Small and mid-sized metal fabricators weld cabinets, frames and brackets in short batches. Skilled welders are hard to find, and hand welds vary. They need a six-axis robotic laser welding cell that their own staff can teach, and that one maintenance fitter can keep running. It works two shifts in a welding shop with dust, spatter and some splashing.

The fabricator provides the light-tight enclosure, with its door switch and stop buttons, and argon from bottles. Some customers will bolt the arm to a plinth they already own: four M16 screws on a 335 mm square, with two 12 mm dowels 260 × 340 mm apart. Existing tools fit a 62 mm spigot with eight M4 screws on a 56 mm circle and a 4 mm pin. The laser and its cooling must be easy to take out for service through an 800 mm doorway.

This is a middle-priced product: it must undercut premium cells, but not by giving up weld quality. The maker is a general machine builder with machining, sheet-metal, welding, painting and assembly shops. It has suppliers for castings, forgings, extrusions, mouldings, gears, heat treatment, electronics and catalogue components.

| Need | Target or limit |
|---|---|
| Volume | 300 cells a year |
| Payload, laser head included | 12 kg, centred 150 mm ahead of the tool face and 100 mm off its axis |
| Reach, vertical axis to wrist centre | at least 1,600 mm |
| Swing about the vertical | at least ±140° |
| Speed of the three main axes | at least 140°/s |
| Repeatability | ±0.1 mm |
| Laser power | at least 1.2 kW |
| Sideways beam oscillation | at least 3 mm wide |
| Supply | 3 × 230 V, 63 A; 9.5 kW rated |
| Mass of the cell | at most 750 kg |
| Floor under the arm | at most 1,100 × 1,100 mm |
| Arm protection | IP54 |
| Safety stops | two channels, guard door included |

The designer's answer:

**What the reach costs**

I start with the arm at full stretch, because that sizes nearly everything. I set J2 185 mm ahead of J1 and make the lower arm 700 mm long. The forearm runs 915 mm to the wrist centre, on a line 225 mm above J3. J3 to wrist is then √(915² + 225²) = 942 mm, and the reach is 185 + 700 + 942 = 1,827 mm.

For the torques I estimate 26 kg for the lower arm, 33 kg for the elbow, 17 kg for the forearm and 5 kg for the wrist. The payload sits 265 mm beyond the wrist centre. About J3 that gives 9.81 × (17 × 0.6 + 5 × 0.94 + 12 × 1.21) = 290 N m. The elbow's own weight, taken at 0.2 m from the axis, adds up to 65 N m, so J3 holds 355 N m at most. About J2 I add 9.81 × (34 × 0.7 + 33 × 0.7 + 26 × 0.35) = 550 N m, so J2 holds about 905 N m.

J3 gets a 412 N m cycloidal reducer. The same unit on J2 would be overloaded at rest, so J2 gets the 1,225 N m size and I rate the axis at 1,200 N m. The J2 motor gives 14.3 × 111 = 1,587 N m before losses, and the J3 motor 9.5 × 105 = 998 N m. At 160°/s J2's motor turns at 2,960 rpm, just under its 3,000 rpm limit.

**Standing still during an emergency stop**

J2 may put 3,000 N m into the stand in an emergency stop. A free-standing frame would have to resist that by weight. Arm and stand weigh about 435 kg, and the outer edge of the feet is 500 mm from the centre: 435 × 9.81 × 0.5 = 2,130 N m. It would tip, even at the 2,450 N m that J1's main bearing allows, so the feet are anchored to the floor. A customer's own plinth must take that load too, which he has yet to confirm.

The stand is welded from 100 × 100 × 4 tube, with 100 × 50 lower rails. Its top is milled flat to 20 mm after welding, because welding pulls it out of true. The base takes the given 335 mm square. A round pin locates it, and a diamond pin only clocks it, so the two dowels don't fight over their spacing.

I consider putting the laser under the arm to save floor. The source is 133 mm high and the chiller 310 mm, 443 mm together, and there are only 340 mm under the top. Both go into a separate cart on braked castors. It is 588 mm wide over its hooks and screw heads, so it passes the doorway. A duct leads the chiller's exhaust to a 0.07 m² grille in the back, so the hot air doesn't return to the intake.

**Getting cables through turning joints**

A motor on J1's own axis would be simplest, but the cables would then have to wrap round the outside through 330°. I use a hollow reducer and set the motor to one side. A 30-tooth pinion drives a 108-tooth gear, which makes 36.75 × 108/30 = 132 to 1 in all. The module of 1.5 puts the motor 103.5 mm off the axis, and its flange clears the 60 mm cable tube by 5 mm.

The stretched arm has about 150 kg m² about J1. At 980 N m it accelerates at 6.5 rad/s² and reaches 160°/s in 0.4 s. The motor offers 9.5 × 132.3 = 1,257 N m before losses.

J2 and J3 carry their motors on the axis. Conduit loops cross these joints and can turn in their fittings on the lower arm and elbow, and the harness runs inside the hollow lower arm. J4 has a belt-driven hollow shaft. A liner with a 20 mm bore, pressed into the forearm, keeps the wrist cable off the spinning shaft.

For the wrist I weigh remote motors with concentric shafts against motors in the forearm. Shafts would fill J4's bore and add bevel gears with backlash. The J5 and J6 motors weigh 1.7 and 1.25 kg, and cost J3 only about 25 N m where they are. They stay in the forearm and wrist: J5 through a belt, J6 direct.

The payload asks 12 × 9.81 × 0.283 = 33 N m of J5, whose reducer is rated at 40, and 12 × 9.81 × 0.1 = 12 N m of J6, rated at 16. With the wrist bent square, J4 sees the same 33 N m, and is rated at 70.

**Castings for the arm, sheet for the cases**

At 300 a year, die-casting tools for parts this large won't pay back, and milling hollow links from solid wastes most of the block. The links are sand cast with cores and carry 3 mm of stock on machined faces. The base is cast iron and the turret ductile iron: they are stiff, and their mass sits near J1, where it hardly slows the arm.

The castings from the lower arm outward are A356 aluminium, since iron with the same walls would weigh 2.6 times as much. The lower arm's slim part is about 158 × 66 mm with 7 mm walls, a section modulus near 110,000 mm³. J2's full 3,000 N m gives about 30 MPa there. J1's 2,450 N m, bending it the thin way, gives about 40 MPa. Both are before the local effect of its holes, which I must still work out, with fatigue.

The cabinet and cart are mostly laser-cut, folded DC01 sheet, which needs no dedicated tools. The metal parts we make for the head are milled, turned or laser-cut from 6061, except one. The nozzle tip is copper, to carry heat away.

**A narrow spot on a wide seam**

I choose a bought 1.5 kW fibre source. Its 50 µm fibre, with f 60 and f 200 lenses, makes a spot of 50 × 200/60 = 167 µm. That is too narrow for sheet-metal gaps, so two mirror motors swing the focus by 1.75 mm each way. The tip ends 18 mm from the focus and is 32 mm long, so at its upper end the beam is 7.2 × 50/200 = 1.8 mm across. With both mirrors at full swing it needs at most 1.8 + 2 × 1.75 × √2 = 6.8 mm, and the tip's bore is 7 mm.

Fibre, water, gas and signals share one sleeve, carried over the arm by a mast of 28 × 4 tube. A 50 N side pull at its top gives 50 × 890/1,594 = 28 MPa at the foot.

**Power and stopping**

The cart's circuit draws up to 32 A, or 7.4 kW, which leaves about 2.1 kW of the rating for the arm's average and the controls. J1 to J3 can return 7.3 kW when braking at rated torque. The 12 Ω resistor takes 385²/12 = 12.4 kW in short bursts; its continuous rating is 300 W. Stop buttons, guard switch and enabling switch open both channels of a safety relay, which drops two contactors in series, the drives' torque and the laser's interlock.

**Building and servicing it**

The stand comes first, then base and turret, joined through the J1 reducer. The J2 drive and lower arm follow. The elbow is built on the bench with the J3 drive. After it come the J4 drive, forearm, wrist, leads and covers, then the head and mast, and last the cabinet and cart. The fork's root screws need a ball-end bit held 7° off their axis, which is awkward but done once.

Gauge pins in reamed holes set the axis zeros, so changing a reducer doesn't lose them. Slotted motor plates tension both belts. The protective window comes out in a drawer held by two screws. A spare cell in a second battery socket keeps the encoder counts while the cell is changed.

**Against the brief**

- **Volume:** the processes suit 300 a year. Cost is not yet worked out.
- **Payload:** met for static torque on J2 to J6. The wrist's bearings and moving loads are to be tested. The life of reducers and belts in two shifts is still to be calculated.
- **Reach:** met, 1,827 mm.
- **Swing:** met, ±165° at the joint. Arm and head reach 1,827 + 548 = 2,375 mm from J1. Right beside the arm, cabinet and cart would block low work at the sides, and whoever works at their controls would be within that reach. So the enclosure's side walls stand 2.5 m from J1, and cabinet and cart outside them, at 2.8 m. The sleeve is about 8.9 m long from the cart to the guide on the mast. Of this, 7.1 m is inside the enclosure, and the guide is never more than 5 m from where the sleeve comes in. With its runs in the cart and to the head the fibre needs about 11.4 m, so I reckon with 12 m. Hanging the sleeve changes its path, so I order the fibre only when the support is designed. The pendant's lead is 9 m long, to reach the arm through the guard door. The leads on the floor go under a cable cover that comes with the cell. The enclosure must stay light-tight where leads and sleeve pass through its wall, and hold the sleeve there. That passage still has to be worked out.
- **Speed:** met by the gearing, 160, 160 and 169°/s.
- **Repeatability:** to be tested. At J2, 0.1 mm over 1,642 mm is only 0.0035°, and I have saved the cost of encoders on the outputs. Play in J1's gear pair alone is 0.1 mm at the wrist, so if the test fails, the outputs need those encoders.
- **Laser and oscillation:** met, 1.5 kW and 3.5 mm.
- **Supply:** 3 × 230 V and 63 A met, with 32 A for the cart plus breakers of 25 A and 6 A. The 9.5 kW draw is to be tested.
- **Mass:** not settled. I estimate 675 kg, with 25 kg for the long leads and their cover, but without the sleeve's support, which may weigh 75 kg at most.
- **Floor under the arm:** met, 1,000 × 1,000 mm over the feet.
- **Mounting and tool faces, doorway:** met, with 18 mm holes on the 335 mm square, 12 mm dowel holes 260 × 340 mm apart, a 62 mm spigot with eight M4 on 56 mm and a 4 mm pin, and a cart 588 mm wide.
- **IP54:** not met as drawn. The cable tube through J1 is open at the top and lets splashes into the base, so it needs a seal before the arm is tested. Splashes can also pass the 3 mm gap under the turret's skirt and reach six open clamping holes in the base's deck, which need plugs. The open vents of cabinet and cart need dust filters.
- **Safety stops:** two channels are provided. Their performance is to be tested. With the guard door open the arm can't be taught: that takes a lockable slow mode with the enabling switch held, which isn't in the model yet.

I accept some limits. Programmed J2 moves stay under 450°/s², where I estimate 1,970 of the 2,450 N m that J1's main bearing allows. An emergency stop at J2's full 3,000 N m can briefly exceed that, so J2's stopping torque, from drive and brake, must come down until the bearing stays within its limit, and the bearing has to be tested in such stops. The arm then runs on further before it stands still, and that distance has to be worked out. On this stand the controller keeps J2 under 140° forward, short of the bare arm's 155°. The sleeve lies on the floor from the enclosure's side wall to the end of its spare loop, up to about 1.6 m behind J1, and needs that space kept clear. Someone teaching the arm can trip over it, so it must hang clear of the floor from a support behind the stand, beyond the reach of arm and head, to be tested over the arm's full swing. The edges of castings and of the stand's top are dressed by hand, which costs labour.

The model that follows still has J2's full stopping torque and the sleeve on the floor, and it lacks the cable cover, the passage through the enclosure's wall, the teaching mode, the cable tube's seal, the plugs in the base's deck and the vents' filters. I won't release it until all eight are put right.

design.py (build123d, millimetres) builds the pieces and their assembly, and ends with product, the parts list, where each made piece names the folder of its shop programs. Part 1 of 6:

FILE: design.py
"""Six-axis robotic laser welding cell: arm, stand, laser head, cable mast, laser cart and control cabinet."""
import math
from collections import defaultdict, namedtuple
from contextlib import contextmanager
from functools import cache, partial, wraps

from build123d import *


# ---------------------------------------------------------------- skeleton
STAND_H = 360
J2_AHEAD, J2_HIGH = 185, 520  # J2 from J1 and from the base face
LOWER_ARM, J4_OFFSET, FOREARM, J6_FACE = 700, 225, 915, 115
J1_TURN, J2_LEAN, J5_DROP = -1.5, 46, 65
STOCK = 3  # machining stock on castings
PLAY, WIDE_PLAY = 0.04, 0.12  # come off every pilot and spigot: up to 100, where the seat is bored, and over 100, where it is milled
SLOT_PLAY, SLOT_TRAVEL = 0.02, 1  # of a dowel in its slot, across and along

# ---------------------------------------------------------------- bought drive units inside
Servo = namedtuple("Servo", "name frame corner flange pilot pilot_h pcd screw shaft shaft_l key stator brake cap cap_l grams")
SERVO_180 = Servo("AC servo motor 180 frame, 3 kW, 14.3 N m, up to 3000 rpm, 230 V 13 A, with shaft seal, 24 V brake and absolute encoder", 180, 30, 18, 114.3, 3.2, 200, 12, 35, 65, 10, 125, 165, 88, 210, 17500)
SERVO_130 = Servo("AC servo motor 130 frame, 1.5 kW, 9.5 N m, up to 4500 rpm, 230 V 10 A, with shaft seal, 24 V brake and absolute encoder", 130, 20, 12, 110, 5, 145, 8, 22, 55, 6, 110, 150, 76, 188, 8600)
SERVO_400 = Servo("AC servo motor 60 frame, 400 W, 1.27 N m, up to 6000 rpm, 230 V 2.8 A, with 24 V brake and absolute encoder", 60, 5.5, 6, 50, 3, 70, 4, 14, 30, 5, 66, 100, 58, 124, 1700)
SERVO_200 = Servo("AC servo motor 60 frame, 200 W, 0.64 N m, up to 6000 rpm, 230 V 1.6 A, with 24 V brake and absolute encoder", 60, 5.5, 6, 50, 3, 70, 4, 14, 30, 5, 54, 88, 58, 110, 1250)
KEYS = {5: (2, 2.3), 6: (2.5, 2.8), 10: (3, 3.3)}  # DIN 6885, by width: how far the key stands out of the shaft, and the depth of the hub's keyway
POWER_PLUG, ENCODER_PLUG = 22, 16  # threads of the round motor plugs: neither fits the other's socket
Reducer = namedtuple("Reducer", "name ratio od flange pcd count screw body depth high out out_pcd out_count out_screw inlet reach grams")
J1_GEAR = Reducer("cycloidal reducer, hollow, size 100C, 36.75 to 1, 980 N m, with angular contact main bearings", 36.75, 250, 25, 233, 12, 10, 210, 20, 54, 176, 140, 9, 12, 96, 29, (8500, 9500, 1600))
J2_GEAR = Reducer("cycloidal reducer, size 125N, 111 to 1, 1225 N m, with angular contact main bearings", 111, 221, 30, 201, 12, 10, 182, 25, 55, 160, 124, 9, 12, 50, 54, (5600, 8300, 700))
J3_GEAR = Reducer("cycloidal reducer, size 42N, 105 to 1, 412 N m, with angular contact main bearings", 105, 159, 24, 144, 12, 6, 130, 20, 45, 112, 84, 9, 10, 35, 53, (2500, 3800, 350))
J4_GEAR = Reducer("strain wave reducer, hollow unit 32, 80 to 1, 118 N m, bore 36, with crossed roller bearing", 80, 147, 11, 132, 12, 5, 115, 32.5, 25, 97, 72, 12, 5, 54, 39.5, (3060, 900, 400))
J5_GEAR = Reducer("strain wave reducer, hollow unit 20, 100 to 1, 40 N m, bore 21, with crossed roller bearing", 100, 95, 8, 84, 12, 3, 74, 25.5, 19, 62, 46, 8, 4, 34, 31.5, (938, 276, 120))
J6_GEAR = Reducer("strain wave reducer, unit 17 with keyed input, 50 to 1, 16 N m, with crossed roller bearing", 50, 84, 7, 74, 12, 3, 64, 26, 20, 54, 34, 6, 4, 26, 33, (520, 200, 80))
INPUT_RING = {J1_GEAR: (66, 82, 5), J4_GEAR: (36, 45, 4), J5_GEAR: (21, 27.5, 3)}  # hollow inputs: bore, bolt circle, thread
INPUT_SERVO = {J2_GEAR: SERVO_180, J3_GEAR: SERVO_130, J6_GEAR: SERVO_200}  # keyed inputs
CORD, GLAND_DEEP, GLAND_WIDE = 2, 1.5, 2.7  # O-rings: squeezed by a quarter, in a groove filled to 78%
CRUSH, CRUSH_AT = 2.8, 0.8  # or by a fifth, in the chamfer at the mouth of a bore: its size, and the depth of the cord
FACE_SEAL = {J1_GEAR: 98, J2_GEAR: 70, J3_GEAR: 50, J4_GEAR: 84, J5_GEAR: 53}  # bore of the O-ring in a reducer's output face
BELT_PITCH, BELT_W, PULLEY_TEETH = 5, 9, 32  # HTD 5M
PULLEY_PD = BELT_PITCH * PULLEY_TEETH / math.pi
PULLEY_OD, GROOVE_W, GROOVE_DEPTH, PULLEY_W = 49.8, 3, 2.2, 11
BELT_PLANE = 24  # from the motor's flange
MOTOR_PLATE, PLATE_SLOTS, PLATE_T = (96, 62), (78, 28), 6

# ---------------------------------------------------------------- stand
STAND, TUBE, TUBE_WALL, TUBE_R, PLATE, FOOT = 800, 100, 4, 8, 20, 200
LOW_RAIL_H, LOW_RAIL_Z, LEVEL_AT, ANCHORS = 50, 80, (50, 50), [(-35, 52), (52, -35)]
BASE_BOLTS, BASE_DOWELS = 335, [(130, 170), (-130, -170)]  # robot base face: 4 x 18 on 335, 2 x 12 H7 on 260 x 340
DOWEL_SEAT, TOP_STOCK = 15, 2  # the top is cut thicker, and milled flat on the welded stand
DIAMOND_D, DIAMOND_LAND = 11.9, 2  # the head of the second locating pin

# ---------------------------------------------------------------- base and turret, z from the base face
BASE_D, BASE_H, BASE_WALL, BASE_FOOT, BASE_FOOT_W, BASE_FOOT_R = 406, 165, 9, 24, 100, 268
DECK_UNDER, DECK_TOP, CARRIER_Z = 118, 140, 136
PORT_Y, PORT_W, PORT_Z, PORT_SCREWS = 268, 220, 72, (196, 104)  # connector box
PLUGS_X, BOARD_X, BOARD, BOARD_HOLES, STANDOFF = (-58, 0), 58, (56, 70), (48, 62), 10
PORT_SHELLS = (40, 32)  # the power and the signal socket differ in size, so their cables can't be crossed
CELL_AT, CELL_PEGS = (-11, 26), [(-5, 23.25), (-17, -23.23)]  # the cell holder on the battery board
DECK_CLAMPS, BUMPER_Y, PORT_EARTH = 320, 236, (-20, 33)
SKIRT_D, SKIRT_Z, SKIRT_TOP, DOME_TOP = 436, 168, 212, 269
J1_SEAT = CARRIER_Z + J1_GEAR.high
GEAR_MODULE, CENTRE_TEETH, PINION_TEETH, GEAR_Z, GEAR_W, BACKLASH = 1.5, 108, 30, 216, 14, 0.08
J1_MOTOR_ANGLE, J1_MOTOR_Z, CHAMBER_TOP, CABLE_TUBE_D, CABLE_TUBE_RING = 105, 272, 250, 60, 80
PINION_BORE, PINION_WALL = 52, 8
FEED_R, FEED_GROOVE, FEED_CLEAR, FEED_MOUTH = 40, (20, 8, 3), 12, (20, 0, 19)  # J1 is greased from under its carrier, through a tube between two elbows
FEED_X, FEED_Y, FEED_WALL = -111.5, 222, 21.5  # its nipple, in the side of the connector box
J1_FEED, J1_NIPPLE = (-FEED_R, 0, DECK_UNDER), (FEED_X, FEED_Y, DECK_UNDER - FEED_MOUTH[2])
J1_MOTOR_R = GEAR_MODULE * (CENTRE_TEETH + PINION_TEETH) / 2
J1_MOTOR = (J1_MOTOR_R * math.cos(math.radians(J1_MOTOR_ANGLE)), J1_MOTOR_R * math.sin(math.radians(J1_MOTOR_ANGLE)))
SHOULDER_D, J2_SEAT, J2_MOTOR_X, HOOD_X, HOOD_FLOOR = 260, -105, -45, 20, 410
PAD_X, PAD_L, PAD_TOP = 115, 236, 342
PAD_HOLES = [(y, 328) for y in (-99, -33, 33, 99)] + [(y, 294) for y in (-66, 0, 66)]
LIFT_EYES = [(150, 40), (-150, 40), (70, 150), (-150, -40)]
# Mastering: with the arm ahead, the lower arm upright and the forearm level, an 8 mm gauge pin passes through reamed holes in both links of J1, J2 and J3.
# J4, J5 and J6 have a 4 mm hole each side of the seam for a two-pin gauge. The zeros so found don't depend on how a reducer sits in its screw holes.
ZERO_PIN, ZERO_PEG, J1_ZERO_R, J2_ZERO_R, J3_ZERO_R = 8, 4, 226, 152, 115
J2_STOPS, STOP_BOSS = [(-148, 291), (-50, 359)], 40  # pins on the turret's left side, 3 degrees beyond each end of J2's range
JUNCTION_AT = (-48, -102, 332)  # in the turret's side pocket

# ---------------------------------------------------------------- lower arm, z from J2
J2_OUT, J3_SEAT = J2_SEAT - J2_GEAR.high, -35
J3_OUT = J3_SEAT - J3_GEAR.high
ARM_WALL, ARM_PARTING, ARM_EDGE, ARM_TOP_D = 7, -127, 11, 170
ARM_ROWS = [(20, -125, 122, -195, -113), (120, -119, 101, -188, -112), (220, -99, 90, -179, -109), (330, -81, 88, -169, -102),
            (450, -72, 86, -159, -93), (570, -74, 83, -150, -85), (690, -80, 80, -140, -80)]  # z, front, rear, outer face, inner face
ARM_HUBS = [(0, SHOULDER_D, -108, -202, J2_OUT, -174, 170, 196, 216), (LOWER_ARM, ARM_TOP_D, -75, -145, J3_OUT, -98, 116, 134, 150)]  # z, d, inner face, outer face, seat, screw face, recess, cover screws, cover
ARM_GLANDS, ARM_CLAMPS = [(-192, 0, 185), (-160, 0, 545)], [(-45, 260), (50, 260), (-22, 490), (35, 490)]
ARM_OUTLETS = [("-X", (screws, 0, z), seat - screws) for z, _, _, _, seat, screws, *_ in ARM_HUBS]  # for the old grease of J2 and J3, under the caps
ARM_BOSS_D, ARM_BOSS_X, ARM_BOSS_ANGLES = 26, -58, (270, 240)  # they meet the elbow's buffers; the first holds the zero hole
ARM_ZERO_BACK = -128  # the inner end of the boss for J2's zero hole
ARM_BOSSES = [(J3_ZERO_R * math.cos(math.radians(a)), LOWER_ARM + J3_ZERO_R * math.sin(math.radians(a))) for a in ARM_BOSS_ANGLES]

# ---------------------------------------------------------------- elbow, from J3
DRUM_D, DRUM_X, J3_MOTOR_X, NECK_W = 184, (-72, 62), 25, 100
BARREL_D, J4_SEAT, BARREL_REAR = 166, -245, -58
BOX_X, BOX_AT, BOX, BOX_SCREWS = 72, (-119, 134), (122, 78), (106, 62)
SHELF_Z, MAST_Y, MAST_SCREWS = 98, 38, (68, 40)
J3_FOLD, J3_OPEN, OVERRUN, BUFFER_H, BUFFER_X = 80, 150, 3, 12, -63  # J3's range; the buffers stand beyond it
J4_BELT, CASE_DEPTH, CASE_FLOOR, CASE_H, CASE_TIP, CASE_RING = 115, 39, 6, 96, 170, 100
J4_BEARING, J5_BEARING, LINER_D, BUSH_SPIGOT, BUSH_RING = (35, 47, 7), (50, 65, 7), 26, 31, 42
MAST_D, MAST_WALL, MAST_L, MAST_FOOT, SOCKET_L, GUIDE_TURN = 28, 4, 898, (90, 62, 8), 46, 20
GUIDE_W, GUIDE_H, GUIDE_T, GUIDE_FRONT, GUIDE_REAR, GUIDE_R = 54, 36, 2, 102, 20, 84

# ---------------------------------------------------------------- forearm, y from J3 along J4
J4_OUT = J4_SEAT - J4_GEAR.high
TUBE_REAR, TUBE_FRONT, EXTENSION_D, ROOT_D, ROOT_RING, ROOT_PILOT, ROOT_FRONT = -237, -462, 124, 152, 138, 120, -490
CHEEK_R, FORK_X, FORK_GAP, FORK_WEB, FORK_RIM, FORK_BOSS, GASKET, COVER_H = 60, 87, 58, 66, 10, 48, 1, 20
GASKET_GAP = 0.8 * GASKET  # as squeezed
FORK_BACK = [(-695, 26, 120), (-472, 22, 12), (-472, 88, 22), (-535, 111, 60), (-686, 115, 60)]  # side outline behind the cheek
FORK_MIDDLE, FORK_SIZE = (-724, 28), (510, 184)
COVER_SPOTS, COVER_INSET = [(-479, 28), (-479, 86), (-680, 110), (-665, 30), (-862, 69), (-869, -36), (-970, 0)], 5.5  # the screws lie on the rim next to these
J5_SEAT, J5_MOTOR_X, J5_BELT, J5_BELT_RISE, TRUNNION_D, TRUNNION_RING = 55, 71, 200, 17, 68, 80
J5_MOTOR = (-FOREARM + J5_BELT * math.cos(math.radians(J5_BELT_RISE)), J5_BELT * math.sin(math.radians(J5_BELT_RISE)))
J5_OUT = J5_SEAT + J5_GEAR.flange - J5_GEAR.high
POCKET_X, FORK_CLIP, WRIST_JUNCTION, WRIST_LUGS, WRIST_EARTH = -64, (-850, 14), (-780, 44), 44, (-575, 66)  # in the left pocket
FORK_CLAMPS = [(-520, 50), (-600, 92), (-830, 5), (-835, 45)]  # hold the casting on the mill; the two in the cheeks are plugged

# ---------------------------------------------------------------- wrist, from J5; the tool points to -y
WRIST_X, WRIST_D, WRIST_FRONT, WRIST_BACK, MODULE_D, MODULE_RING, RING_D = 46, 112, -72, 82, 84, 96, 104
J6_MOTOR_Y, J6_SEAT = -42, -82
J6_OUT = J6_SEAT - J6_GEAR.high
TOOL_SPIGOT, TOOL_RING, TOOL_BORE, TOOL_PIN = 62, 56, 44, 22.5  # tool face: spigot 62 h6 x 6, 8 x M4 on 56, bore 44, pin 4 H7

# ---------------------------------------------------------------- laser head, from the middle of the mirror housing
HEAD_AT, POST_END, POST_D, POST_TIP, WEDGE_W = (0, -320, -228), 200, 36, (20, 26), 36
# The beam goes down from the collimator, forward from the side mirror, down from the top mirror, forward from the fold mirror and down from the dichroic.
# The two moving mirrors swing it across each other; it is focused 18 below the nozzle, through the protective window.
# The fibre (50 um, 0.06 rad) ends behind its quartz cap, 60 above the collimating lens, so the beam is 7.2 across
HOUSING, HOUSING_REAR, FIBRE_Y, BARREL_RING, WINDOW_H = 64, 152, 88, 46, 32
SCAN_Y, SCAN_Z, EXIT_Z, SCANNER_SCREWS, LENS_SEAT, LENS_T = 46, 8, -9, [(-20, 0), (20, 0)], 6, 4.8
COLLIMATOR_BORE, COLLIMATOR_RELIEF = 14, 0.3  # the barrel seats on its shoulder alone: its end stays off the bore's floor
FOLD_SCREWS = [(SCAN_Y - 1, EXIT_Z - 8), (SCAN_Y + 8, EXIT_Z + 1)]
FOLD_DOWELS, SIDE_DOWELS, FRONT_DOWELS = [(SCAN_Y + s * 17, EXIT_Z - 7) for s in (-1, 1)], [(-4, 28), (72, -28)], [(-25, 0), (25, 0)]  # they set the fixed mirrors' aim
JACKET_Y, JACKET_T, WATER_PORTS = 46, 5, [(86, 11), (86, -11)]  # the water jacket on the housing's right side
JACKET_SCREWS = [(JACKET_Y + u, z) for u in (-48, 0, 48) for z in (-26, 26)]
BRACKET_T, BRACKET_SCREWS, WEDGE_SCREWS = 6, [(122, -16), (122, 16), (140, -16), (140, 16)], [(200, -12), (200, 14), (200, 42)]
HOOD_SCREWS, DRIVER_SCREWS, DRAWER_SCREWS = [(170, -8), (170, 44)], [(-20, 134), (20, 134)], 42
SLOT_H, DRAWER_T, DRAWER_FACE, WINDOW_SEAL = 11, 8, 16, 3.9  # a seal each side of the drawer, squeezed by 0.4, shuts the beam's bore off from the slot
SIDE_SCREWS, FRONT_SCREWS, TOWER_H, TOWER_SCREWS = [(y, z) for y in (-20, 88) for z in (-28, 28)], (50, 50), 84, (54, 30)

# ---------------------------------------------------------------- cabinet (door to +x) and cart (door to -y), each from its corner on the floor
OUTSIDE = 2300  # moves both out beyond the enclosure's side walls, which stand 2500 from J1: arm and head reach 2375
CABINET_AT, CAB_D, CAB_W, PLINTH, CAB_TOP, ROOF_TOP, DOOR, SHEET, THICK = (547 + OUTSIDE, -365, 0), 545, 630, 97, 798, 868, 19, 1.5, 3
NARROW_DOOR, CAB_HINGES, EYES = 192, (224, 691), (440, 590)
LOUVRE_AT, LOUVRE, LOUVRE_SCREWS = (397, 191), 150, 136
LAMP_AT, STOP_AT, ISOLATOR_AT, CAB_LOCK_AT = (84, 692), (84, 612), (84, 497), (252, 448)
STOP_Y, STOP_H, SHELL_LIP, DOOR_BOSS, FOAM = 172, 40, 25, 20, (12, 4)  # the frame that the doors shut against, and its gasket, which they squeeze to 2.5
HINGE_PIN, DOOR_SWING = (0.5, 0, 5), 120
BACKPLATE_X, CAB_GLANDS = SHEET + DOOR_BOSS + THICK, [(200 + 60 * k, 135) for k in range(6)]  # robot power and signals, cart supply, mains, process signals, guard
PENDANT_AT, PENDANT, PENDANT_SOCKET = (250, CAB_W, 540), (280, 200, 48), (120, CAB_W, 260)  # on the far side
CART_AT, CART_W, CART_L, CART_FLOOR, CART_TOP, CART_T, NOSE_Z, CART_DOOR = (-1140 - OUTSIDE, -430, 0), 530, 1000, 80, 755, 2, (618, 680), 60
CONSOLE_TOP, CART_SHELF, CART_HINGES, CART_LOCK_AT = 245, 440, (165, 530), (76, 340)
CONSOLE_SLOPE = math.degrees(math.atan2(CART_TOP - NOSE_Z[1], CONSOLE_TOP - CART_DOOR - 2))
CASTORS, CASTOR_HOLES, CASTOR_PAD = [(x, y) for x in (50, CART_W - 50) for y in (135, CART_L - 70)], (46, 46), 8
PANEL_SCREWS = [(126, 110), (126, 530), (550, 640), (975, 640), (975, 110), (550, 110)]
LID_SCREWS, MONITOR_AT, HOOKS = [(300, 741), (950, 741)], (285, 450), [(295, 606), (665, 606), (150, 432)]
CART_GLANDS = [(x, 660) for x in (120, 60, 420)]  # supply, process signals, gas inlet
ENTRY_AT, ENTRY_HOLE, ENTRY_SCREWS, ENTRY_T = (255, 660), (120, 50), (140, 36), 16  # the hole passes the fibre's 40 mm plug, and a split gland closes it
ENTRY_LANES = {"fibre": (-45, 10), "head": (-20, 12), "monitor": (0, 5), "flow": (15, 6), "return": (30, 6), "gas": (46, 8)}  # place, diameter
CHILLER, LASER, UNIT_FRONT, DUCT_X = (620, 310), (560, 133), 130, (41, 385)  # length and height of the rack units, and the sides of the chiller's air duct
DUCT_L = CART_L - CART_T - UNIT_FRONT - CHILLER[0] - 1
SHELF_HOLE, HOSE_HOLE, VALVE_AT, VALVE_SCREWS, KEEPER_LIP = (430, 880), 64, (350, 560), [(-12, 0), (12, 0)], 20

ORANGE, RED_ORANGE, GREY, BLACK = "#e2602c paint", "#cf4a2e paint", "#6b6e73 paint", "#14171c paint"

# ================================================================ features
PITCH = {3: 0.5, 4: 0.7, 5: 0.8, 6: 1, 8: 1.25, 10: 1.5, 12: 1.75, 16: 2}
CLEAR = {3: 3.4, 4: 4.5, 5: 5.5, 6: 6.6, 8: 9, 10: 11, 12: 13.5, 16: 18}
HEAD = {3: (5.5, 2.5), 4: (7, 3), 5: (8.5, 4), 6: (10, 5), 8: (13, 6), 10: (16, 8), 12: (18, 10), 16: (24, 14)}  # ISO 4762: head, key
WAYS = {"+X": ((1, 0, 0), (0, 1, 0)), "-X": ((-1, 0, 0), (0, -1, 0)), "+Y": ((0, 1, 0), (-1, 0, 0)), "-Y": ((0, -1, 0), (1, 0, 0)),
        "+Z": ((0, 0, 1), (1, 0, 0)), "-Z": ((0, 0, -1), (1, 0, 0))}
CUT = Mode.SUBTRACT
_open = [[]]


def piece(make):
    """A piece is built once, and keeps the list of its machined features."""
    @cache
    @wraps(make)
    def once(*sizes):
        _open.append([])
        part = make(*sizes)
        once.features[sizes] = _open.pop()
        return part
    once.features = {}
    return once


def features(make, *sizes):
    make(*sizes)
    return make.features[sizes]


def note(kind, **sizes):
    _open[-1].append(dict(kind=kind, **sizes))


def facing(way, at=(0, 0, 0)):
    """The plane at a point that looks along an axis or a vector."""
    return Plane(at, WAYS[way][1], WAYS[way][0]) if isinstance(way, str) else Plane(at, z_dir=way)


def polar(r, angle):
    return r * math.cos(math.radians(angle)), r * math.sin(math.radians(angle))


def spots(way, at, points):
    return [tuple(facing(way, at).from_local_coords(p)) for p in points]


def ring(way, at, d, count, start=0):
    return spots(way, at, [polar(d / 2, start + 360 * k / count) for k in range(count)])


def corners(way, at, size):
    return spots(way, at, [(u * size[0] / 2, v * size[1] / 2) for u in (-1, 1) for v in (-1, 1)])


def on_x(x, points):
    return [(x, y, z) for y, z in points]


def outline(points):
    """A sketch through corners (u, v) or (u, v, radius)."""
    runs = []
    for before, here, after in zip(points[-1:] + points[:-1], points, points[1:] + points[:1]):
        p, r = Vector(here[:2]), here[2] if len(here) > 2 else 0
        a, b = (Vector(before[:2]) - p).normalized(), (Vector(after[:2]) - p).normalized()
        half = math.radians(a.get_angle(b)) / 2
        runs.append([p + a * (r / math.tan(half)), p + (a + b).normalized() * (r / math.sin(half) - r), p + b * (r / math.tan(half))] if r else [p])
    edges = []
    for run, following in zip(runs, runs[1:] + runs[:1]):
        edges += [Edge.make_three_point_arc(*run)] if len(run) == 3 else []
        edges += [Edge.make_line(run[-1], following[0])] if (run[-1] - following[0]).length > 1e-5 else []
    face = Face(Wire(edges))
    return face if face.normal_at().Z > 0 else -face


def disc(d, u=0, v=0):
    return Face(Wire.make_circle(d / 2, Plane((u, v, 0))))


def oblong(w, h, r=0, u=0, v=0):
    return outline([(u + a * w / 2, v + b * h / 2, r) for a, b in ((-1, -1), (1, -1), (1, 1), (-1, 1))])


def polygon(flats, sides, r=0):
    return outline([(*polar(flats / 2 / math.cos(math.pi / sides), 360 * (k + 0.5) / sides), r) for k in range(sides)])


def sketch(shape):
    return disc(shape) if isinstance(shape, (int, float)) else shape


def boss(way, at, shape, height, draft=0, mode=Mode.ADD):
    """Extrudes a sketch, or a circle of that diameter, from a point or from each of several."""
    for p in at if isinstance(at, list) and draft else ():
        extrude(facing(way, p) * sketch(shape), height, taper=draft, mode=mode)
    if draft and not isinstance(at, list):
        extrude(facing(way, at) * sketch(shape), height, taper=draft, mode=mode)
    elif not draft:
        extrude([facing(way, p) * sketch(shape) for p in (at if isinstance(at, list) else [at])], height, dir=facing(way).z_dir, mode=mode)


def block(x, y, z, mode=Mode.ADD):
    with Locations((sum(x) / 2, sum(y) / 2, sum(z) / 2)):
        Box(abs(x[1] - x[0]), abs(y[1] - y[0]), abs(z[1] - z[0]), mode=mode)


def spun(profile, way="+Z", at=(0, 0, 0)):
    """The solid of revolution of a profile (diameter, height[, radius])."""
    plane = facing(way, at)
    half = Plane(plane.origin, plane.x_dir, -plane.y_dir) * outline([(p[0] / 2, *p[1:]) for p in profile])
    return Solid.revolve(half, 360, Axis(plane.origin, plane.z_dir))


def revolved(profile, way="+Z", at=(0, 0, 0), mode=Mode.ADD):
    add(spun(profile, way, at), mode=mode)


def turned(profile):
    """A lathe piece about Z."""
    revolve(Plane.XZ * outline([(d / 2, z) for d, z in profile]), Axis.Z)
    note("turn", profile=profile)


def necked(way, d, heights, width=2):
    """Grooves round a lathe piece, down to a diameter."""
    boss("+Z", [(0, 0, z - width / 2) for z in heights], disc(d + 10) - disc(d), width, mode=CUT)
    note("neck", way=way, d=d, heights=heights, width=width)


def milled(way, at, shape, height):
    """The body of a piece that is milled from a block."""
    boss(way, at, shape, height)
    note("contour", way=way, at=at, shape=shape, height=height)


def sink(way, places, profile):
    add([spun(profile, way, p) for p in places], mode=CUT)


def drilled(way, places, d, depth, over=0):
    sink(way, places, [(0, over), (d, over), (d, -depth), (0, -depth)])
    note("drill", way=way, places=places, d=d, depth=depth, over=over)


def reamed(way, places, d, depth, through=False):
    pilot = [] if through else [(d - 0.3, -depth), (d - 0.3, -depth - 0.5)]
    sink(way, places, [(0, 0), (d, 0), (d, -depth), *pilot, (0, -depth - len(pilot) / 4)])
    note("ream", way=way, places=places, d=d, depth=depth, through=through)


def tapped(way, places, m, depth, through=False, pitch=None, over=0):
    pitch = pitch or PITCH[m]
    core = [] if through else [(m - pitch, -depth), (m - pitch, -depth - 2 * pitch)]
    sink(way, places, [(0, over), (m, over), (m, -depth), *core, (0, -depth - len(core) * pitch)])
    note("tap", way=way, places=places, d=m, pitch=pitch, depth=depth, through=through, over=over)


def threaded(way, at, m, length, pitch=None):
    """A male thread on a shank that is drawn, from its tip."""
    note("thread", way=way, places=[at], d=m, pitch=pitch or PITCH[m], depth=length)


def bored(way, at, d, depth, cored=0, hole=0, lead=0):
    """A round seat from its mouth; cored: the cast bore that it opens up; hole: what is open in its floor; lead: the chamfer of a fit."""
    places = at if isinstance(at, list) else [at]
    sink(way, places, [(0, 0), *([(d + 2 * lead, 0)] if lead else []), (d, -lead), (d, -depth), (0, -depth)])
    note("bore", way=way, places=places, d=d, depth=depth, cored=cored, hole=hole, lead=lead)


def faced(way, at, size, hole=0, stock=STOCK, tool=63):
    """Takes the stock off a round or oblong face."""
    boss(way, at, oblong(*size) if isinstance(size, tuple) else size, stock + 1, mode=CUT)
    note("face", way=way, at=at, size=size, hole=hole, stock=stock, tool=tool)


def spigot(way, at, d, height, outside):
    """Leaves a round pilot standing at the top of a face."""
    revolved([(d - 1, 0), (d, -0.5), (d, -height), (outside, -height), (outside, 0)], way, at, CUT)
    note("spigot", way=way, at=at, d=d, depth=height, outside=outside)


def pocketed(way, at, shape, depth, tool):
    extrude(facing(way, at) * shape, depth, dir=-facing(way).z_dir, mode=CUT)
    note("pocket", way=way, at=at, shape=shape, depth=depth, tool=tool)


def pin_slot(way, at, toward, d, depth):
    """For the second of two close fits: it holds the pin sideways, and lets it find its own distance from the first."""
    line = facing(way, at).to_local_coords(Vector(toward))
    width = d + SLOT_PLAY
    pocketed(way, at, Rot(0, 0, math.degrees(math.atan2(line.Y, line.X))) * oblong(width + SLOT_TRAVEL, width, width / 2), depth, d - 1)


def pierced(way, at, shape, depth):
    """An opening in sheet, cut in the flat."""
    extrude([facing(way, p) * sketch(shape) for p in (at if isinstance(at, list) else [at])], depth, dir=-facing(way).z_dir, mode=CUT)


def fold(points, t, r=None):
    """The section of a folded sheet: its face runs through the points, its thickness lies to their left."""
    r, p = r or t, [Vector(q) for q in points]
    left = [Vector(a.Y - b.Y, b.X - a.X).normalized() for a, b in zip(p, p[1:])]
    near, far = [], []
    for k, q in enumerate(p):
        a, b = left[max(k - 1, 0)], left[min(k, len(left) - 1)]
        other, turn = q + (a + b) * (t / (1 + a.dot(b))), a.cross(b).Z
        near.append((q.X, q.Y, 0 if abs(turn) < 1e-9 else r + t * (turn > 0)))
        far.append((other.X, other.Y, 0 if abs(turn) < 1e-9 else r + t * (turn < 0)))
    return outline(near + far[::-1])


def tray(way, at, w, h, depth, t):
    """A panel whose outer face looks along way, with four flanges folded back."""
    plane = facing(way, at)
    for x_dir, across, along in ((plane.x_dir, w, h), (plane.y_dir, h, w)):
        side = Plane(plane.origin, x_dir, x_dir.cross(plane.z_dir))
        extrude(side * fold([(across / 2, -depth), (across / 2, 0), (-across / 2, 0), (-across / 2, -depth)], t), along / 2 - 2 * t, both=True)


def gear(teeth):
    """The outline of an involute spur gear with a tooth on +x."""
    pitch_r = GEAR_MODULE * teeth / 2
    base_r, tip_r, root_r = pitch_r * math.cos(math.radians(20)), pitch_r + GEAR_MODULE, pitch_r - 1.25 * GEAR_MODULE
    involute = lambda r: math.tan(math.acos(min(base_r / r, 1))) - math.acos(min(base_r / r, 1))
    half = lambda r: math.degrees((math.pi * GEAR_MODULE / 2 - BACKLASH) / (2 * pitch_r) + involute(pitch_r) - involute(r))
    edges = []
    for k in range(teeth):
        a = 360 * k / teeth
        up, down = ([polar(r, a + s * half(r)) for r in (root_r, pitch_r, tip_r)] for s in (-1, 1))
        edges += [Edge.make_three_point_arc(*up), Edge.make_line(up[2], down[2]), Edge.make_three_point_arc(*down[::-1]),
                  Edge.make_line(down[0], polar(root_r, a + 360 / teeth - half(root_r)))]
    return Face(Wire(edges))


def pilot_for(seat_d):
    return seat_d - (PLAY if seat_d <= 100 else WIDE_PLAY)


def key_top(servo):
    return servo.shaft / 2 + KEYS[servo.key][0]


def keyway_top(servo):
    return servo.shaft / 2 + KEYS[servo.key][1]


def keyway(servo, z0, z1):
    block((0, keyway_top(servo)), (-servo.key / 2, servo.key / 2), (z0, z1), CUT)


def zero_notch(way, at):
    """A mark in the front of the shoulder's rim; the two stand together when the lower arm is upright."""
    pocketed(way, shifted([at], y=-SHOULDER_D / 2 - 4)[0], oblong(18, 24, 4.2), 4, 8)


def belt_teeth(top):
    """The grooves of an HTD 5M pulley, from its face down."""
    floor = PULLEY_OD / 2 - GROOVE_DEPTH
    groove = outline([(floor, -GROOVE_W / 2, GROOVE_W / 2), (floor + 4, -GROOVE_W / 2), (floor + 4, GROOVE_W / 2), (floor, GROOVE_W / 2, GROOVE_W / 2)])
    extrude([Pos(0, 0, top) * Rot(0, 0, 360 * (k + 0.5) / PULLEY_TEETH) * groove for k in range(PULLEY_TEETH)], PULLEY_W, dir=(0, 0, -1), mode=CUT)
    note("grooves", way="+Z", at=(0, 0, top), count=PULLEY_TEETH, floor=floor, outer=PULLEY_OD / 2, d=GROOVE_W, depth=PULLEY_W)


def case_ring(unit, way, at):
    return ring(way, at, unit.pcd, unit.count)


def output_ring(unit, way, at):
    """The screws of a reducer's output; a cycloidal carrier has three groups between its cranks."""
    if unit.out_count == 9:
        return spots(way, at, [polar(unit.out_pcd / 2, 90 + 120 * k + a) for k in range(3) for a in (-28, 0, 28)])
    return ring(way, at, unit.out_pcd, unit.out_count)


def input_ring(unit, way, at):
    return ring(way, at, INPUT_RING[unit][1], 6)


def motor_ring(servo, way, at):
    return ring(way, at, servo.pcd, 4, 45)


def shifted(places, x=0, y=0, z=0):
    return [(p[0] + x, p[1] + y, p[2] + z) for p in places]


# ================================================================ stand
def square_tube(w, h, length):
    boss("+Z", (0, 0, 0), oblong(w, h, TUBE_R), length)
    boss("+Z", (0, 0, 0), oblong(w - 2 * TUBE_WALL, h - 2 * TUBE_WALL, TUBE_R - TUBE_WALL), length, mode=CUT)


@piece
def make_stand_leg():
    with BuildPart() as leg:
        square_tube(TUBE, TUBE, STAND_H - 2 * PLATE)
        drilled("-X", [(-TUBE / 2, 0, 160)], 6, TUBE_WALL)  # vent for welding
    return leg.part


@piece
def make_upper_rail():
    with BuildPart() as rail:
        square_tube(TUBE, TUBE, STAND - 2 * TUBE)
        drilled("-Y", [(0, -TUBE / 2, 300)], 6, TUBE_WALL)  # vent for welding
    return rail.part


@piece
def make_lower_rail():
    with BuildPart() as rail:
        square_tube(TUBE, LOW_RAIL_H, STAND - 2 * TUBE)
        drilled("-Y", [(0, -LOW_RAIL_H / 2, 300)], 6, TUBE_WALL)  # vent for welding
    return rail.part


@piece
def make_stand_foot():
    with BuildPart() as foot:
        boss("+Z", (0, 0, 0), oblong(FOOT, FOOT, 4), PLATE)
        pierced("+Z", spots("+Z", (0, 0, PLATE), ANCHORS), 22, PLATE)
        tapped("+Z", [(*LEVEL_AT, PLATE)], 16, PLATE, through=True)
    return foot.part


@piece
def make_stand_top():
    with BuildPart() as top:
        boss("-Z", (0, 0, 0), oblong(STAND, STAND, TUBE_R), PLATE)
        faced("+Z", (0, 0, 0), (STAND, STAND), stock=TOP_STOCK, tool=10)
        tapped("+Z", corners("+Z", (0, 0, 0), (BASE_BOLTS, BASE_BOLTS)), 16, PLATE, through=True)
        reamed("+Z", spots("+Z", (0, 0, 0), BASE_DOWELS), 12, DOWEL_SEAT)
    return top.part


# ================================================================ base
@cache
def base_body():
    with BuildPart() as body:
        revolved([(0, -STOCK), (BASE_D + 16, -STOCK), (BASE_D + 14, BASE_FOOT - 2, 3), (BASE_D, BASE_FOOT - 2, 3), (BASE_D - 8, BASE_H, 3),
                  (BASE_D - 28, BASE_H, 3), (BASE_D - 32, DECK_TOP - 8, 4), (230, DECK_TOP - 8, 4), (210, DECK_TOP + STOCK), (0, DECK_TOP + STOCK)])
        for k in range(4):
            turn = Rot(0, 0, 45 + 90 * k)
            extrude(turn * Pos(0, 0, -STOCK) * oblong(BASE_FOOT_R - 150, BASE_FOOT_W, 16, (BASE_FOOT_R + 150) / 2), BASE_FOOT + 2 + STOCK, taper=2)
            for side in (-1, 1):
                rib = lambda z, end, w: turn * Pos(0, 0, z) * oblong(end - 170, w, 0, (end + 170) / 2, side * (BASE_FOOT_W / 2 - 7))
                loft([rib(BASE_FOOT - 4, BASE_FOOT_R - 12, 10), rib(66, 190, 7)])
        boss("+Z", (0, 0, -STOCK), oblong(PORT_W + 8, 110, 8, 0, PORT_Y - 55), DECK_TOP + STOCK, draft=1.5)
        boss("+Z", (0, 12 - J1_ZERO_R, -STOCK), oblong(36, 50, 8), BASE_H + STOCK, draft=1.5)  # rib for the zero hole
        boss("+Y", (0, PORT_Y - 20, PORT_Z), oblong(PORT_W - 4, 124, 8), 20 + STOCK)  # face of the connector box
    return body.part


@cache
def base_room():
    with BuildPart() as room:
        inside = BASE_D - 2 * BASE_WALL
        revolved([(0, -STOCK), (inside - 26, -STOCK), (inside - 26, 14, 3), (inside - 1, 22, 5), (inside - 7, DECK_UNDER + 3, 12),
                  (200, DECK_UNDER + 3, 4), (180, DECK_UNDER - STOCK), (CABLE_TUBE_D - 2 * STOCK, DECK_UNDER - STOCK),
                  (CABLE_TUBE_D - 2 * STOCK, DECK_TOP + STOCK), (0, DECK_TOP + STOCK)])
        boss("+Y", (0, 140, PORT_Z), oblong(PORT_W - 40, 90, 10), PORT_Y + STOCK - 140)
    return room.part


@piece
def make_base():
    with BuildPart() as base:
        add(base_body())
        add(base_room(), mode=CUT)
        drilled("+Z", ring("+Z", (0, 0, DECK_TOP - 8), DECK_CLAMPS, 6), 8, 11)  # hold the casting on the mill; the skirt covers them
        faced("-Z", (0, 0, 0), (2 * BASE_FOOT_R - 70, 2 * PORT_Y + 4), tool=80)
        faced("-Z", (0, 0, DECK_UNDER), 196, hole=54, stock=STOCK, tool=20)
        bored("-Z", (0, 0, DECK_UNDER), CABLE_TUBE_D + 2 * GLAND_DEEP, GLAND_WIDE, cored=54, hole=54)  # O-ring round the cable tube
        bolts = corners("-Z", (0, 0, 0), (BASE_BOLTS, BASE_BOLTS))
        drilled("-Z", bolts, CLEAR[16], BASE_FOOT + 2)
        reamed("-Z", [(x, y, 0) for x, y in BASE_DOWELS], 12, 14)
        tapped("-Z", ring("-Z", (0, 0, DECK_UNDER), CABLE_TUBE_RING, 4, 45), 5, 11)
        grease_ports([("-Z", J1_FEED, CARRIER_Z - DECK_UNDER)])
        faced("+Z", (0, 0, DECK_TOP), 222, hole=170, tool=20)
        bored("+Z", (0, 0, DECK_TOP + STOCK), J1_GEAR.out - 4, STOCK, hole=54)
        bored("+Z", (0, 0, DECK_TOP), J1_GEAR.out, DECK_TOP - CARRIER_Z, hole=54, lead=0.5)
        bored("+Z", (0, 0, CARRIER_Z), CABLE_TUBE_D, CARRIER_Z - DECK_UNDER, cored=54, hole=60)
        length, width, depth = FEED_GROOVE
        pocketed("+Z", (0, 0, CARRIER_Z), oblong(length, width, width / 2, (length - width) / 2 - FEED_R), depth, 6)
        drilled("+Z", output_ring(J1_GEAR, "-Z", (0, 0, CARRIER_Z)), CLEAR[12], CARRIER_Z - DECK_UNDER)
        bored("+Z", shifted(bolts, z=BASE_FOOT + 2), 34, 2, hole=18)
        tapped("+Z", [(0, BUMPER_Y, DECK_TOP)], 16, 23, through=True)
        reamed("+Z", [(0, -J1_ZERO_R, BASE_H)], ZERO_PIN, 14)
        faced("+Y", (0, PORT_Y, PORT_Z), (PORT_W, 128))
        tapped("+Y", corners("+Y", (0, PORT_Y, PORT_Z), PORT_SCREWS), 5, 12)
        tapped("-X", [J1_NIPPLE], 8, FEED_WALL, through=True, pitch=1, over=2)
    return base.part


@piece
def make_connector_plate():
    with BuildPart() as plate:
        boss("+Y", (0, 0, 0), oblong(PORT_W - 6, 122, 8), THICK)
        pierced("+Y", corners("+Y", (0, THICK, 0), PORT_SCREWS), CLEAR[5], THICK)
        for x, shell in zip(PLUGS_X, PORT_SHELLS):
            pierced("+Y", (x, THICK, 0), shell + 0.5, THICK)
        tapped("+Y", corners("+Y", (BOARD_X, THICK, 0), BOARD_HOLES), 3, THICK, through=True)
    return plate.part


@piece
def make_battery_board():  # shares one lithium cell among the six encoders
    with BuildPart() as board:
        boss("+Z", (0, 0, 0), oblong(*BOARD, 2), 1.6)
        pierced("+Z", corners("+Z", (0, 0, 1.6), BOARD_HOLES), 3.2, 1.6)
        pierced("+Z", spots("+Z", (0, 0, 1.6), CELL_PEGS), 2.64, 1.6)
    return board.part


@piece
def make_cable_tube():
    d, top = CABLE_TUBE_D - PLAY, J1_MOTOR_Z + 6 - DECK_UNDER
    with BuildPart() as tube:
        turned([(54, -6), (95, -6), (96, -5.5), (96, 0), (d, 0), (d, top - 3), (d - 2, top), (54, top), (52, top - 1), (52, -5)])
        drilled("-Z", ring("-Z", (0, 0, -6), CABLE_TUBE_RING, 4, 45), CLEAR[5], 6)
        drilled("-Z", [(-FEED_R, 0, -6)], FEED_CLEAR, 6)
    return tube.part


@piece
def make_centre_gear():
    tip, bore = GEAR_MODULE * (CENTRE_TEETH + 2), INPUT_RING[J1_GEAR][0]
    with BuildPart() as wheel:
        turned([(J1_GEAR.inlet + 1, 0), (tip, 0), (tip, GEAR_W), (bore, GEAR_W), (bore, 3), (J1_GEAR.inlet, 3), (J1_GEAR.inlet, 0.5)])
        boss("+Z", (0, 0, 0), gear(CENTRE_TEETH), GEAR_W, mode=Mode.INTERSECT)
        drilled("+Z", input_ring(J1_GEAR, "+Z", (0, 0, GEAR_W)), CLEAR[5], GEAR_W - 3)
    return wheel.part


PINION_W, PINION_L, PINION_SCREW = GEAR_W + 2, 51, 30


@piece
def make_pinion():
    tip, bore = GEAR_MODULE * (PINION_TEETH + 2), SERVO_130.shaft
    with BuildPart() as pinion:
        turned([(bore, 0), (tip, 0), (tip, PINION_W), (35, PINION_W), (35, PINION_L - 1), (34, PINION_L), (bore + 1, PINION_L), (bore, PINION_L - 0.5)])
        boss("+Z", (0, 0, 0), disc(tip + 4) - gear(PINION_TEETH), PINION_W, mode=CUT)
        keyway(SERVO_130, 0, PINION_L)
        tapped("-X", [(-17.5, 0, PINION_SCREW)], 5, 7.5, through=True)
    return pinion.part


# ================================================================ turret
def shoulder(x):
    return x, -J2_AHEAD, J2_HIGH


def level(z, x, y, r=0):
    return Pos(0, 0, z) * oblong(x[1] - x[0], y[1] - y[0], r, sum(x) / 2, sum(y) / 2)


@cache
def turret_body():
    left, r = J2_SEAT + 3, SHOULDER_D / 2
    with BuildPart() as web:  # carries the shoulder, flares out to the skirt, and is scooped in front
        loft([level(192, (left, 136), (-158, -50), 5), level(HOOD_FLOOR - 2, (left, HOOD_X - 1), (-270, -50), 5)])
        boss("+X", (left, 0, 0), outline([(-262, 400), (-270, HOOD_FLOOR - 2), (-297, 458), (-J2_AHEAD, J2_HIGH), (-56, J2_HIGH), (-52, 400)]), HOOD_X - 1 - left)
        loft([level(180, (-68, 128), (-320, -152), 8), level(388, (-68, 14), (-320, -152), 8)], mode=CUT)
    with BuildPart() as body:
        revolved([(0, SKIRT_Z - STOCK), (SKIRT_D, SKIRT_Z - STOCK), (SKIRT_D - 2, SKIRT_TOP, 9), (394, SKIRT_TOP + 6, 10), (372, DOME_TOP - 4, 26), (250, DOME_TOP), (0, DOME_TOP)])
        add(web.part)
        revolved([(0, J2_SEAT - STOCK), (SHOULDER_D, J2_SEAT - STOCK), (SHOULDER_D + 2, -40), (SHOULDER_D, HOOD_X, 4), (0, HOOD_X)], "+X", shoulder(0))
        boss("+Z", (*J1_MOTOR, DOME_TOP - 8), oblong(134, 134, 22), J1_MOTOR_Z + STOCK - DOME_TOP + 8)  # motor pad
        boss("+X", (PAD_X - 20, 0, 0), oblong(PAD_L, PAD_TOP - 250, 4, 0, (PAD_TOP + 250) / 2), 20)  # accessory pad
        gusset = lambda z, x, y0, y1: Pos(0, 0, z) * outline([(x - 14, y0), (x, y0), (x + 3, y1), (x - 11, y1)])
        loft([gusset(PAD_TOP - 6, PAD_X - 7, -114, 112), gusset(476, 38, -48, -40)])
        stay = lambda z, x, y: Pos(0, 0, z) * outline([(10, -64), (x, y), (x + 1, y + 14), (10, -44)])
        loft([stay(262, PAD_X - 10, -116), stay(PAD_TOP - 4, PAD_X - 9, -115), stay(474, 36, -52)], ruled=True)
        boss("+X", (left + 2, -J2_AHEAD, J2_HIGH + r + 12), oblong(46, 46, 5), 28)  # zero mark block
        boss("+X", (left + 20, -J2_AHEAD + 18, J2_HIGH + r + 6), 26, 48)
        boss("+Z", (0, -SKIRT_D / 2, SKIRT_Z + 2), oblong(46, 44, 6), 26, draft=2)  # J1 stop lug
        boss("+X", on_x(J2_SEAT - STOCK, J2_STOPS), STOP_BOSS, 36)
    return body.part


@cache
def turret_room():
    r = SHOULDER_D / 2 - 9
    with BuildPart() as room:
        revolved([(0, SKIRT_Z - STOCK), (SKIRT_D - 20, SKIRT_Z - STOCK), (SKIRT_D - 21, SKIRT_TOP - 9, 5), (377, SKIRT_TOP - 2, 8), (357, DOME_TOP - 14, 18), (268, DOME_TOP - 11, 10),
                  (260, J1_SEAT - STOCK), (J1_GEAR.body - 2 * STOCK, J1_SEAT - STOCK), (J1_GEAR.body - 2 * STOCK, J1_SEAT + J1_GEAR.depth - 1),
                  (176, J1_SEAT + J1_GEAR.depth - 1), (174, CHAMBER_TOP, 6), (60, CHAMBER_TOP), (60, DOME_TOP + 8), (0, DOME_TOP + 8)])
        revolved([(0, J2_SEAT - STOCK), (J2_GEAR.body - 2 * STOCK, J2_SEAT - STOCK), (J2_GEAR.body - 2 * STOCK, J2_SEAT + J2_GEAR.depth - 2), (152, J2_SEAT + J2_GEAR.depth - 2),
                  (150, -65, 6), (58, -65), (58, 0), (0, 0)], "+X", shoulder(0))
        hood = outline([(-68, HOOD_FLOOR - J2_HIGH + 2, 8), (r, HOOD_FLOOR - J2_HIGH + 2, 8), (r, r, r), (-r, r, r), (-r, -40, 110)])
        boss("+X", shoulder(J2_MOTOR_X + STOCK), hood, HOOD_X - J2_MOTOR_X)
        boss("+Z", motor_ring(SERVO_130, "+Z", (*J1_MOTOR, CHAMBER_TOP)), 24, 12, mode=CUT)  # bosses under the motor's screws
        bulge = disc(PINION_BORE + 2 * PINION_WALL, *J1_MOTOR) - disc(J1_GEAR.pcd)
        boss("+Z", (0, 0, GEAR_Z - 10), bulge, DOME_TOP - GEAR_Z + 10, mode=CUT)  # the grease chamber's wall round the pinion
        boss("-X", JUNCTION_AT, oblong(76, 124, 12), 70)  # pocket for the harness junction
        boss("+X", (J2_SEAT - 5, 0, 0), outline([(-154, 270, 8), (-154, 380, 8), (-246, 380, 8), (-187, 270, 8)]), 28)  # thins the spine
        boss("-Y", (0, -36, 0), outline([(-35, DOME_TOP + 1, 8), (78, DOME_TOP + 1, 8), (11, 394, 8), (-35, 394, 8)]), 103)  # hollows the web from behind
        boss("+X", on_x(J2_SEAT - STOCK, J2_STOPS), STOP_BOSS, 36, mode=CUT)
    return room.part

@piece
def make_turret():
    with BuildPart() as turret:
        add(turret_body())
        add(turret_room(), mode=CUT)
        tapped("+Z", [(x, y, DOME_TOP - 1) for x, y in LIFT_EYES], 10, 16, through=True, over=1)
        tapped("+X", on_x(PAD_X, PAD_HOLES), 8, 12)
        reamed("-X", [(J2_SEAT + 5, -J2_AHEAD, J2_HIGH + J2_ZERO_R)], ZERO_PIN, 28, through=True)
        reamed("-Z", [(0, -J1_ZERO_R, SKIRT_Z + 2)], ZERO_PIN, 26, through=True)
        tapped("-X", spots("-X", JUNCTION_AT, [(0, -34), (0, 34)]), 4, 8)
        tapped("+X", [(J2_SEAT + 71, -J2_AHEAD + 18, J2_HIGH + SHOULDER_D / 2 + 10)], 6, 12)
        faced("-Z", (0, 0, SKIRT_Z), SKIRT_D + 4, hole=SKIRT_D - 24)
        faced("-Z", (0, 0, J1_SEAT), 264, hole=200, tool=20)
        bored("-Z", (0, 0, J1_SEAT), J1_GEAR.body, J1_GEAR.depth + 2, cored=204, hole=176, lead=1)
        bored("-Z", (0, 0, CHAMBER_TOP), 80, 10, hole=60, lead=0.5)  # lip seal
        bored("-Z", (0, 0, CHAMBER_TOP + 10), 66, J1_MOTOR_Z + STOCK - CHAMBER_TOP - 10, cored=60, hole=66)
        tapped("-Z", case_ring(J1_GEAR, "-Z", (0, 0, J1_SEAT)), 10, 18)
        faced("+Z", (*J1_MOTOR, J1_MOTOR_Z), (136, 136), tool=20)
        bored("+Z", (*J1_MOTOR, J1_MOTOR_Z), SERVO_130.pilot, 6, lead=CRUSH)
        bored("+Z", (*J1_MOTOR, J1_MOTOR_Z - 6), PINION_BORE, J1_MOTOR_Z - 6 - (GEAR_Z - 3), lead=0.5)  # pinion
        tapped("+Z", motor_ring(SERVO_130, "+Z", (*J1_MOTOR, J1_MOTOR_Z)), 8, 15)
        faced("-X", shoulder(J2_SEAT), SHOULDER_D + 4, hole=172)
        bored("-X", shoulder(J2_SEAT), J2_GEAR.body, J2_GEAR.depth + 1, cored=176, hole=152, lead=1)
        tapped("-X", case_ring(J2_GEAR, "-X", shoulder(J2_SEAT)), 10, 18)
        zero_notch("-X", shoulder(J2_SEAT))
        bored("-X", on_x(J2_SEAT - STOCK, J2_STOPS), STOP_BOSS - 6, STOCK)
        tapped("-X", on_x(J2_SEAT, J2_STOPS), 16, 24)
        pocketed("+X", shoulder(J2_MOTOR_X + STOCK), oblong(184, 184, 32), STOCK, 20)
        bored("+X", shoulder(J2_MOTOR_X), SERVO_180.pilot, 4, hole=58, lead=0.5)
        bored("+X", shoulder(J2_MOTOR_X - 4), 72, 11, hole=58, lead=0.5)  # lip seal
        tapped("+X", motor_ring(SERVO_180, "+X", shoulder(J2_MOTOR_X)), 12, 21)
        grease_ports(TURRET_GREASE + TURRET_VENTS)
    return turret.part


def grease_ports(ports):
    """Grease goes in at a nipple, and pushes the old out of a port on the reducer's other side, whose plug is out meanwhile."""
    for way, at, length in ports:
        tapped(way, [at], 8, 9, pitch=1, over=2)
        drilled(way, [at], 5, length)


def radial_port(centre, r, angle, length):
    y, z = polar(r, angle)
    return (0, *polar(1, angle)), shifted([centre], y=y, z=z)[0], length


TURRET_GREASE = [("+Y", (-72, -J2_AHEAD + SHOULDER_D / 2 + 0.5, J2_HIGH + 14), 60)]
TURRET_VENTS = [("+Z", (-62, -8, DOME_TOP), 20), radial_port(shoulder(-72), SHOULDER_D / 2 + 0.5, 65, 60)]


# ================================================================ lower arm
def arm_section(z, y0, y1, x0, x1, wall=0):
    """Across the arm: flat sides, round edges, and draft from the parting."""
    y0, y1, x0, x1, r = y0 + wall, y1 - wall, x0 + wall, x1 - wall, ARM_EDGE - wall
    out, inner = 0.035 * (ARM_PARTING - x0), 0.035 * (x1 - ARM_PARTING)
    if wall:
        return Pos(0, 0, z) * outline([(x0, y0 + out, r), (x1, y0 + inner, r), (x1, y1 - inner, r), (x0, y1 - out, r)])
    return Pos(0, 0, z) * outline([(x0, y0 + out, r), (ARM_PARTING, y0), (x1, y0 + inner, r), (x1, y1 - inner, r), (ARM_PARTING, y1), (x0, y1 - out, r)])


def arm_faces(z):
    """The outer and the inner face at a height."""
    below, above = next(pair for pair in zip(ARM_ROWS, ARM_ROWS[1:]) if z < pair[1][0])
    return [a + (b - a) * (z - below[0]) / (above[0] - below[0]) for a, b in zip(below[3:], above[3:])]


@cache
def lower_arm_body():
    with BuildPart() as body:
        loft([arm_section(*row) for row in ARM_ROWS])
        for z, d, inner, outer, *_ in ARM_HUBS:
            revolved([(0, outer - STOCK), (d - 22, outer - STOCK), (d - 4, outer + 8, 12), (d + 1, ARM_PARTING), (d - 2, inner + STOCK), (0, inner + STOCK)], "+X", (0, 0, z))
        for x, y, z in ARM_GLANDS:
            boss("-X", (x + 18, y, z), 52, 18 + STOCK, draft=4)
        boss("+X", on_x(-90, ARM_BOSSES), ARM_BOSS_D + 1, ARM_BOSS_X + 90, draft=2)
        boss("+X", (-116, 0, J2_ZERO_R), 24, ARM_HUBS[0][2] + 116, draft=4)
    return body.part


@cache
def lower_arm_room():
    with BuildPart() as room:
        loft([arm_section(*row, ARM_WALL) for row in ARM_ROWS])
        boss("+X", (-210, 0, 0), SHOULDER_D - 6, 140, mode=CUT)
        boss("+X", (-210, 0, LOWER_ARM), ARM_TOP_D - 30, 140, mode=CUT)
        boss("-X", (ARM_ZERO_BACK + 18, 0, J2_ZERO_R), 24, 18, draft=4, mode=CUT)
        for z, _, _, outer, _, screws, recess, *_ in ARM_HUBS:
            revolved([(0, outer - STOCK), (recess, outer - STOCK), (recess - 2, screws - STOCK, 3), (0, screws - STOCK)], "+X", (0, 0, z))
        boss("-Y", (0, 30, 0), outline([(-194, 70), (-178, 70), (-178, 86), (-162, 104), (-162, 140), (-178, 140), (-178, 122), (-194, 106)]), 60)  # ways to the hollow
        boss("-Z", (-117.5, 0, LOWER_ARM - 38), oblong(24, 60, 5), 82)
    return room.part


@cache
def lower_arm_skirt():
    return spun([(0, J2_OUT + 4 + STOCK), (200, J2_OUT + 4 + STOCK), (236, J2_OUT + 7, 5), (240, -100), (0, -100)], "+X")


@piece
def make_lower_arm():
    with BuildPart() as arm:
        add(lower_arm_body())
        add([lower_arm_room(), lower_arm_skirt()], mode=CUT)
        drilled("+X", on_x(-80, ARM_CLAMPS), 6.6, 105)  # hold the casting on the mill, and are plugged
        reamed("+X", [(ARM_HUBS[0][2], 0, J2_ZERO_R)], ZERO_PIN, 12)
        reamed("+X", on_x(ARM_BOSS_X, ARM_BOSSES), ZERO_PIN, 12)
        for (z, d, inner, outer, seat, screws, recess, cover_ring, _), unit in zip(ARM_HUBS, (J2_GEAR, J3_GEAR)):
            mouth = min(seat + 4, inner) if z == 0 else inner
            faced("+X", (inner, 0, z), d + 4, hole=236 if z == 0 else 0, tool=20)
            if z == 0:
                bored("+X", (mouth + STOCK, 0, z), 196, STOCK)
            bored("+X", (mouth, 0, z), unit.out, mouth - seat, lead=0.5)
            drilled("+X", output_ring(unit, "-X", (seat, 0, z)), CLEAR[unit.out_screw], seat - screws + STOCK)
            faced("-X", (outer, 0, z), d - 6, hole=recess - 4, tool=20)
            bored("-X", (screws - STOCK, 0, z), recess - 10, STOCK)
            tapped("-X", ring("-X", (outer, 0, z), cover_ring, 4, 45), 5, 10)
        grease_ports(ARM_OUTLETS)
        zero_notch("+X", (ARM_HUBS[0][2], 0, 0))
        for at in ARM_GLANDS:
            faced("-X", at, 54, tool=20)
            tapped("-X", [at], 25, 22, through=True, pitch=1.5)
    return arm.part


@piece
def make_arm_cover(hub):
    with BuildPart() as cover:
        boss("+Z", (0, 0, 0), ARM_HUBS[hub][8], 2)
        pierced("+Z", ring("+Z", (0, 0, 2), ARM_HUBS[hub][7], 4, 45), CLEAR[5], 2)
    return cover.part


# ================================================================ elbow
def barrel(y):
    return 0, y, J4_OFFSET


def box_face(side):
    return side * BOX_X, *BOX_AT


def buffer_seat(angle, side):
    """The way that a J3 buffer looks, and its seat; angle: where the lower arm's boss then stands."""
    way = Vector(0, *polar(1, angle + 90 * side))
    return tuple(way), tuple(Vector(BUFFER_X, *polar(J3_ZERO_R, angle)) - way * (ARM_BOSS_D / 2 + BUFFER_H))


BUFFER_SEATS = [buffer_seat(ARM_BOSS_ANGLES[1] - J3_FOLD - OVERRUN, 1), buffer_seat(ARM_BOSS_ANGLES[0] + J3_OPEN + OVERRUN, -1)]
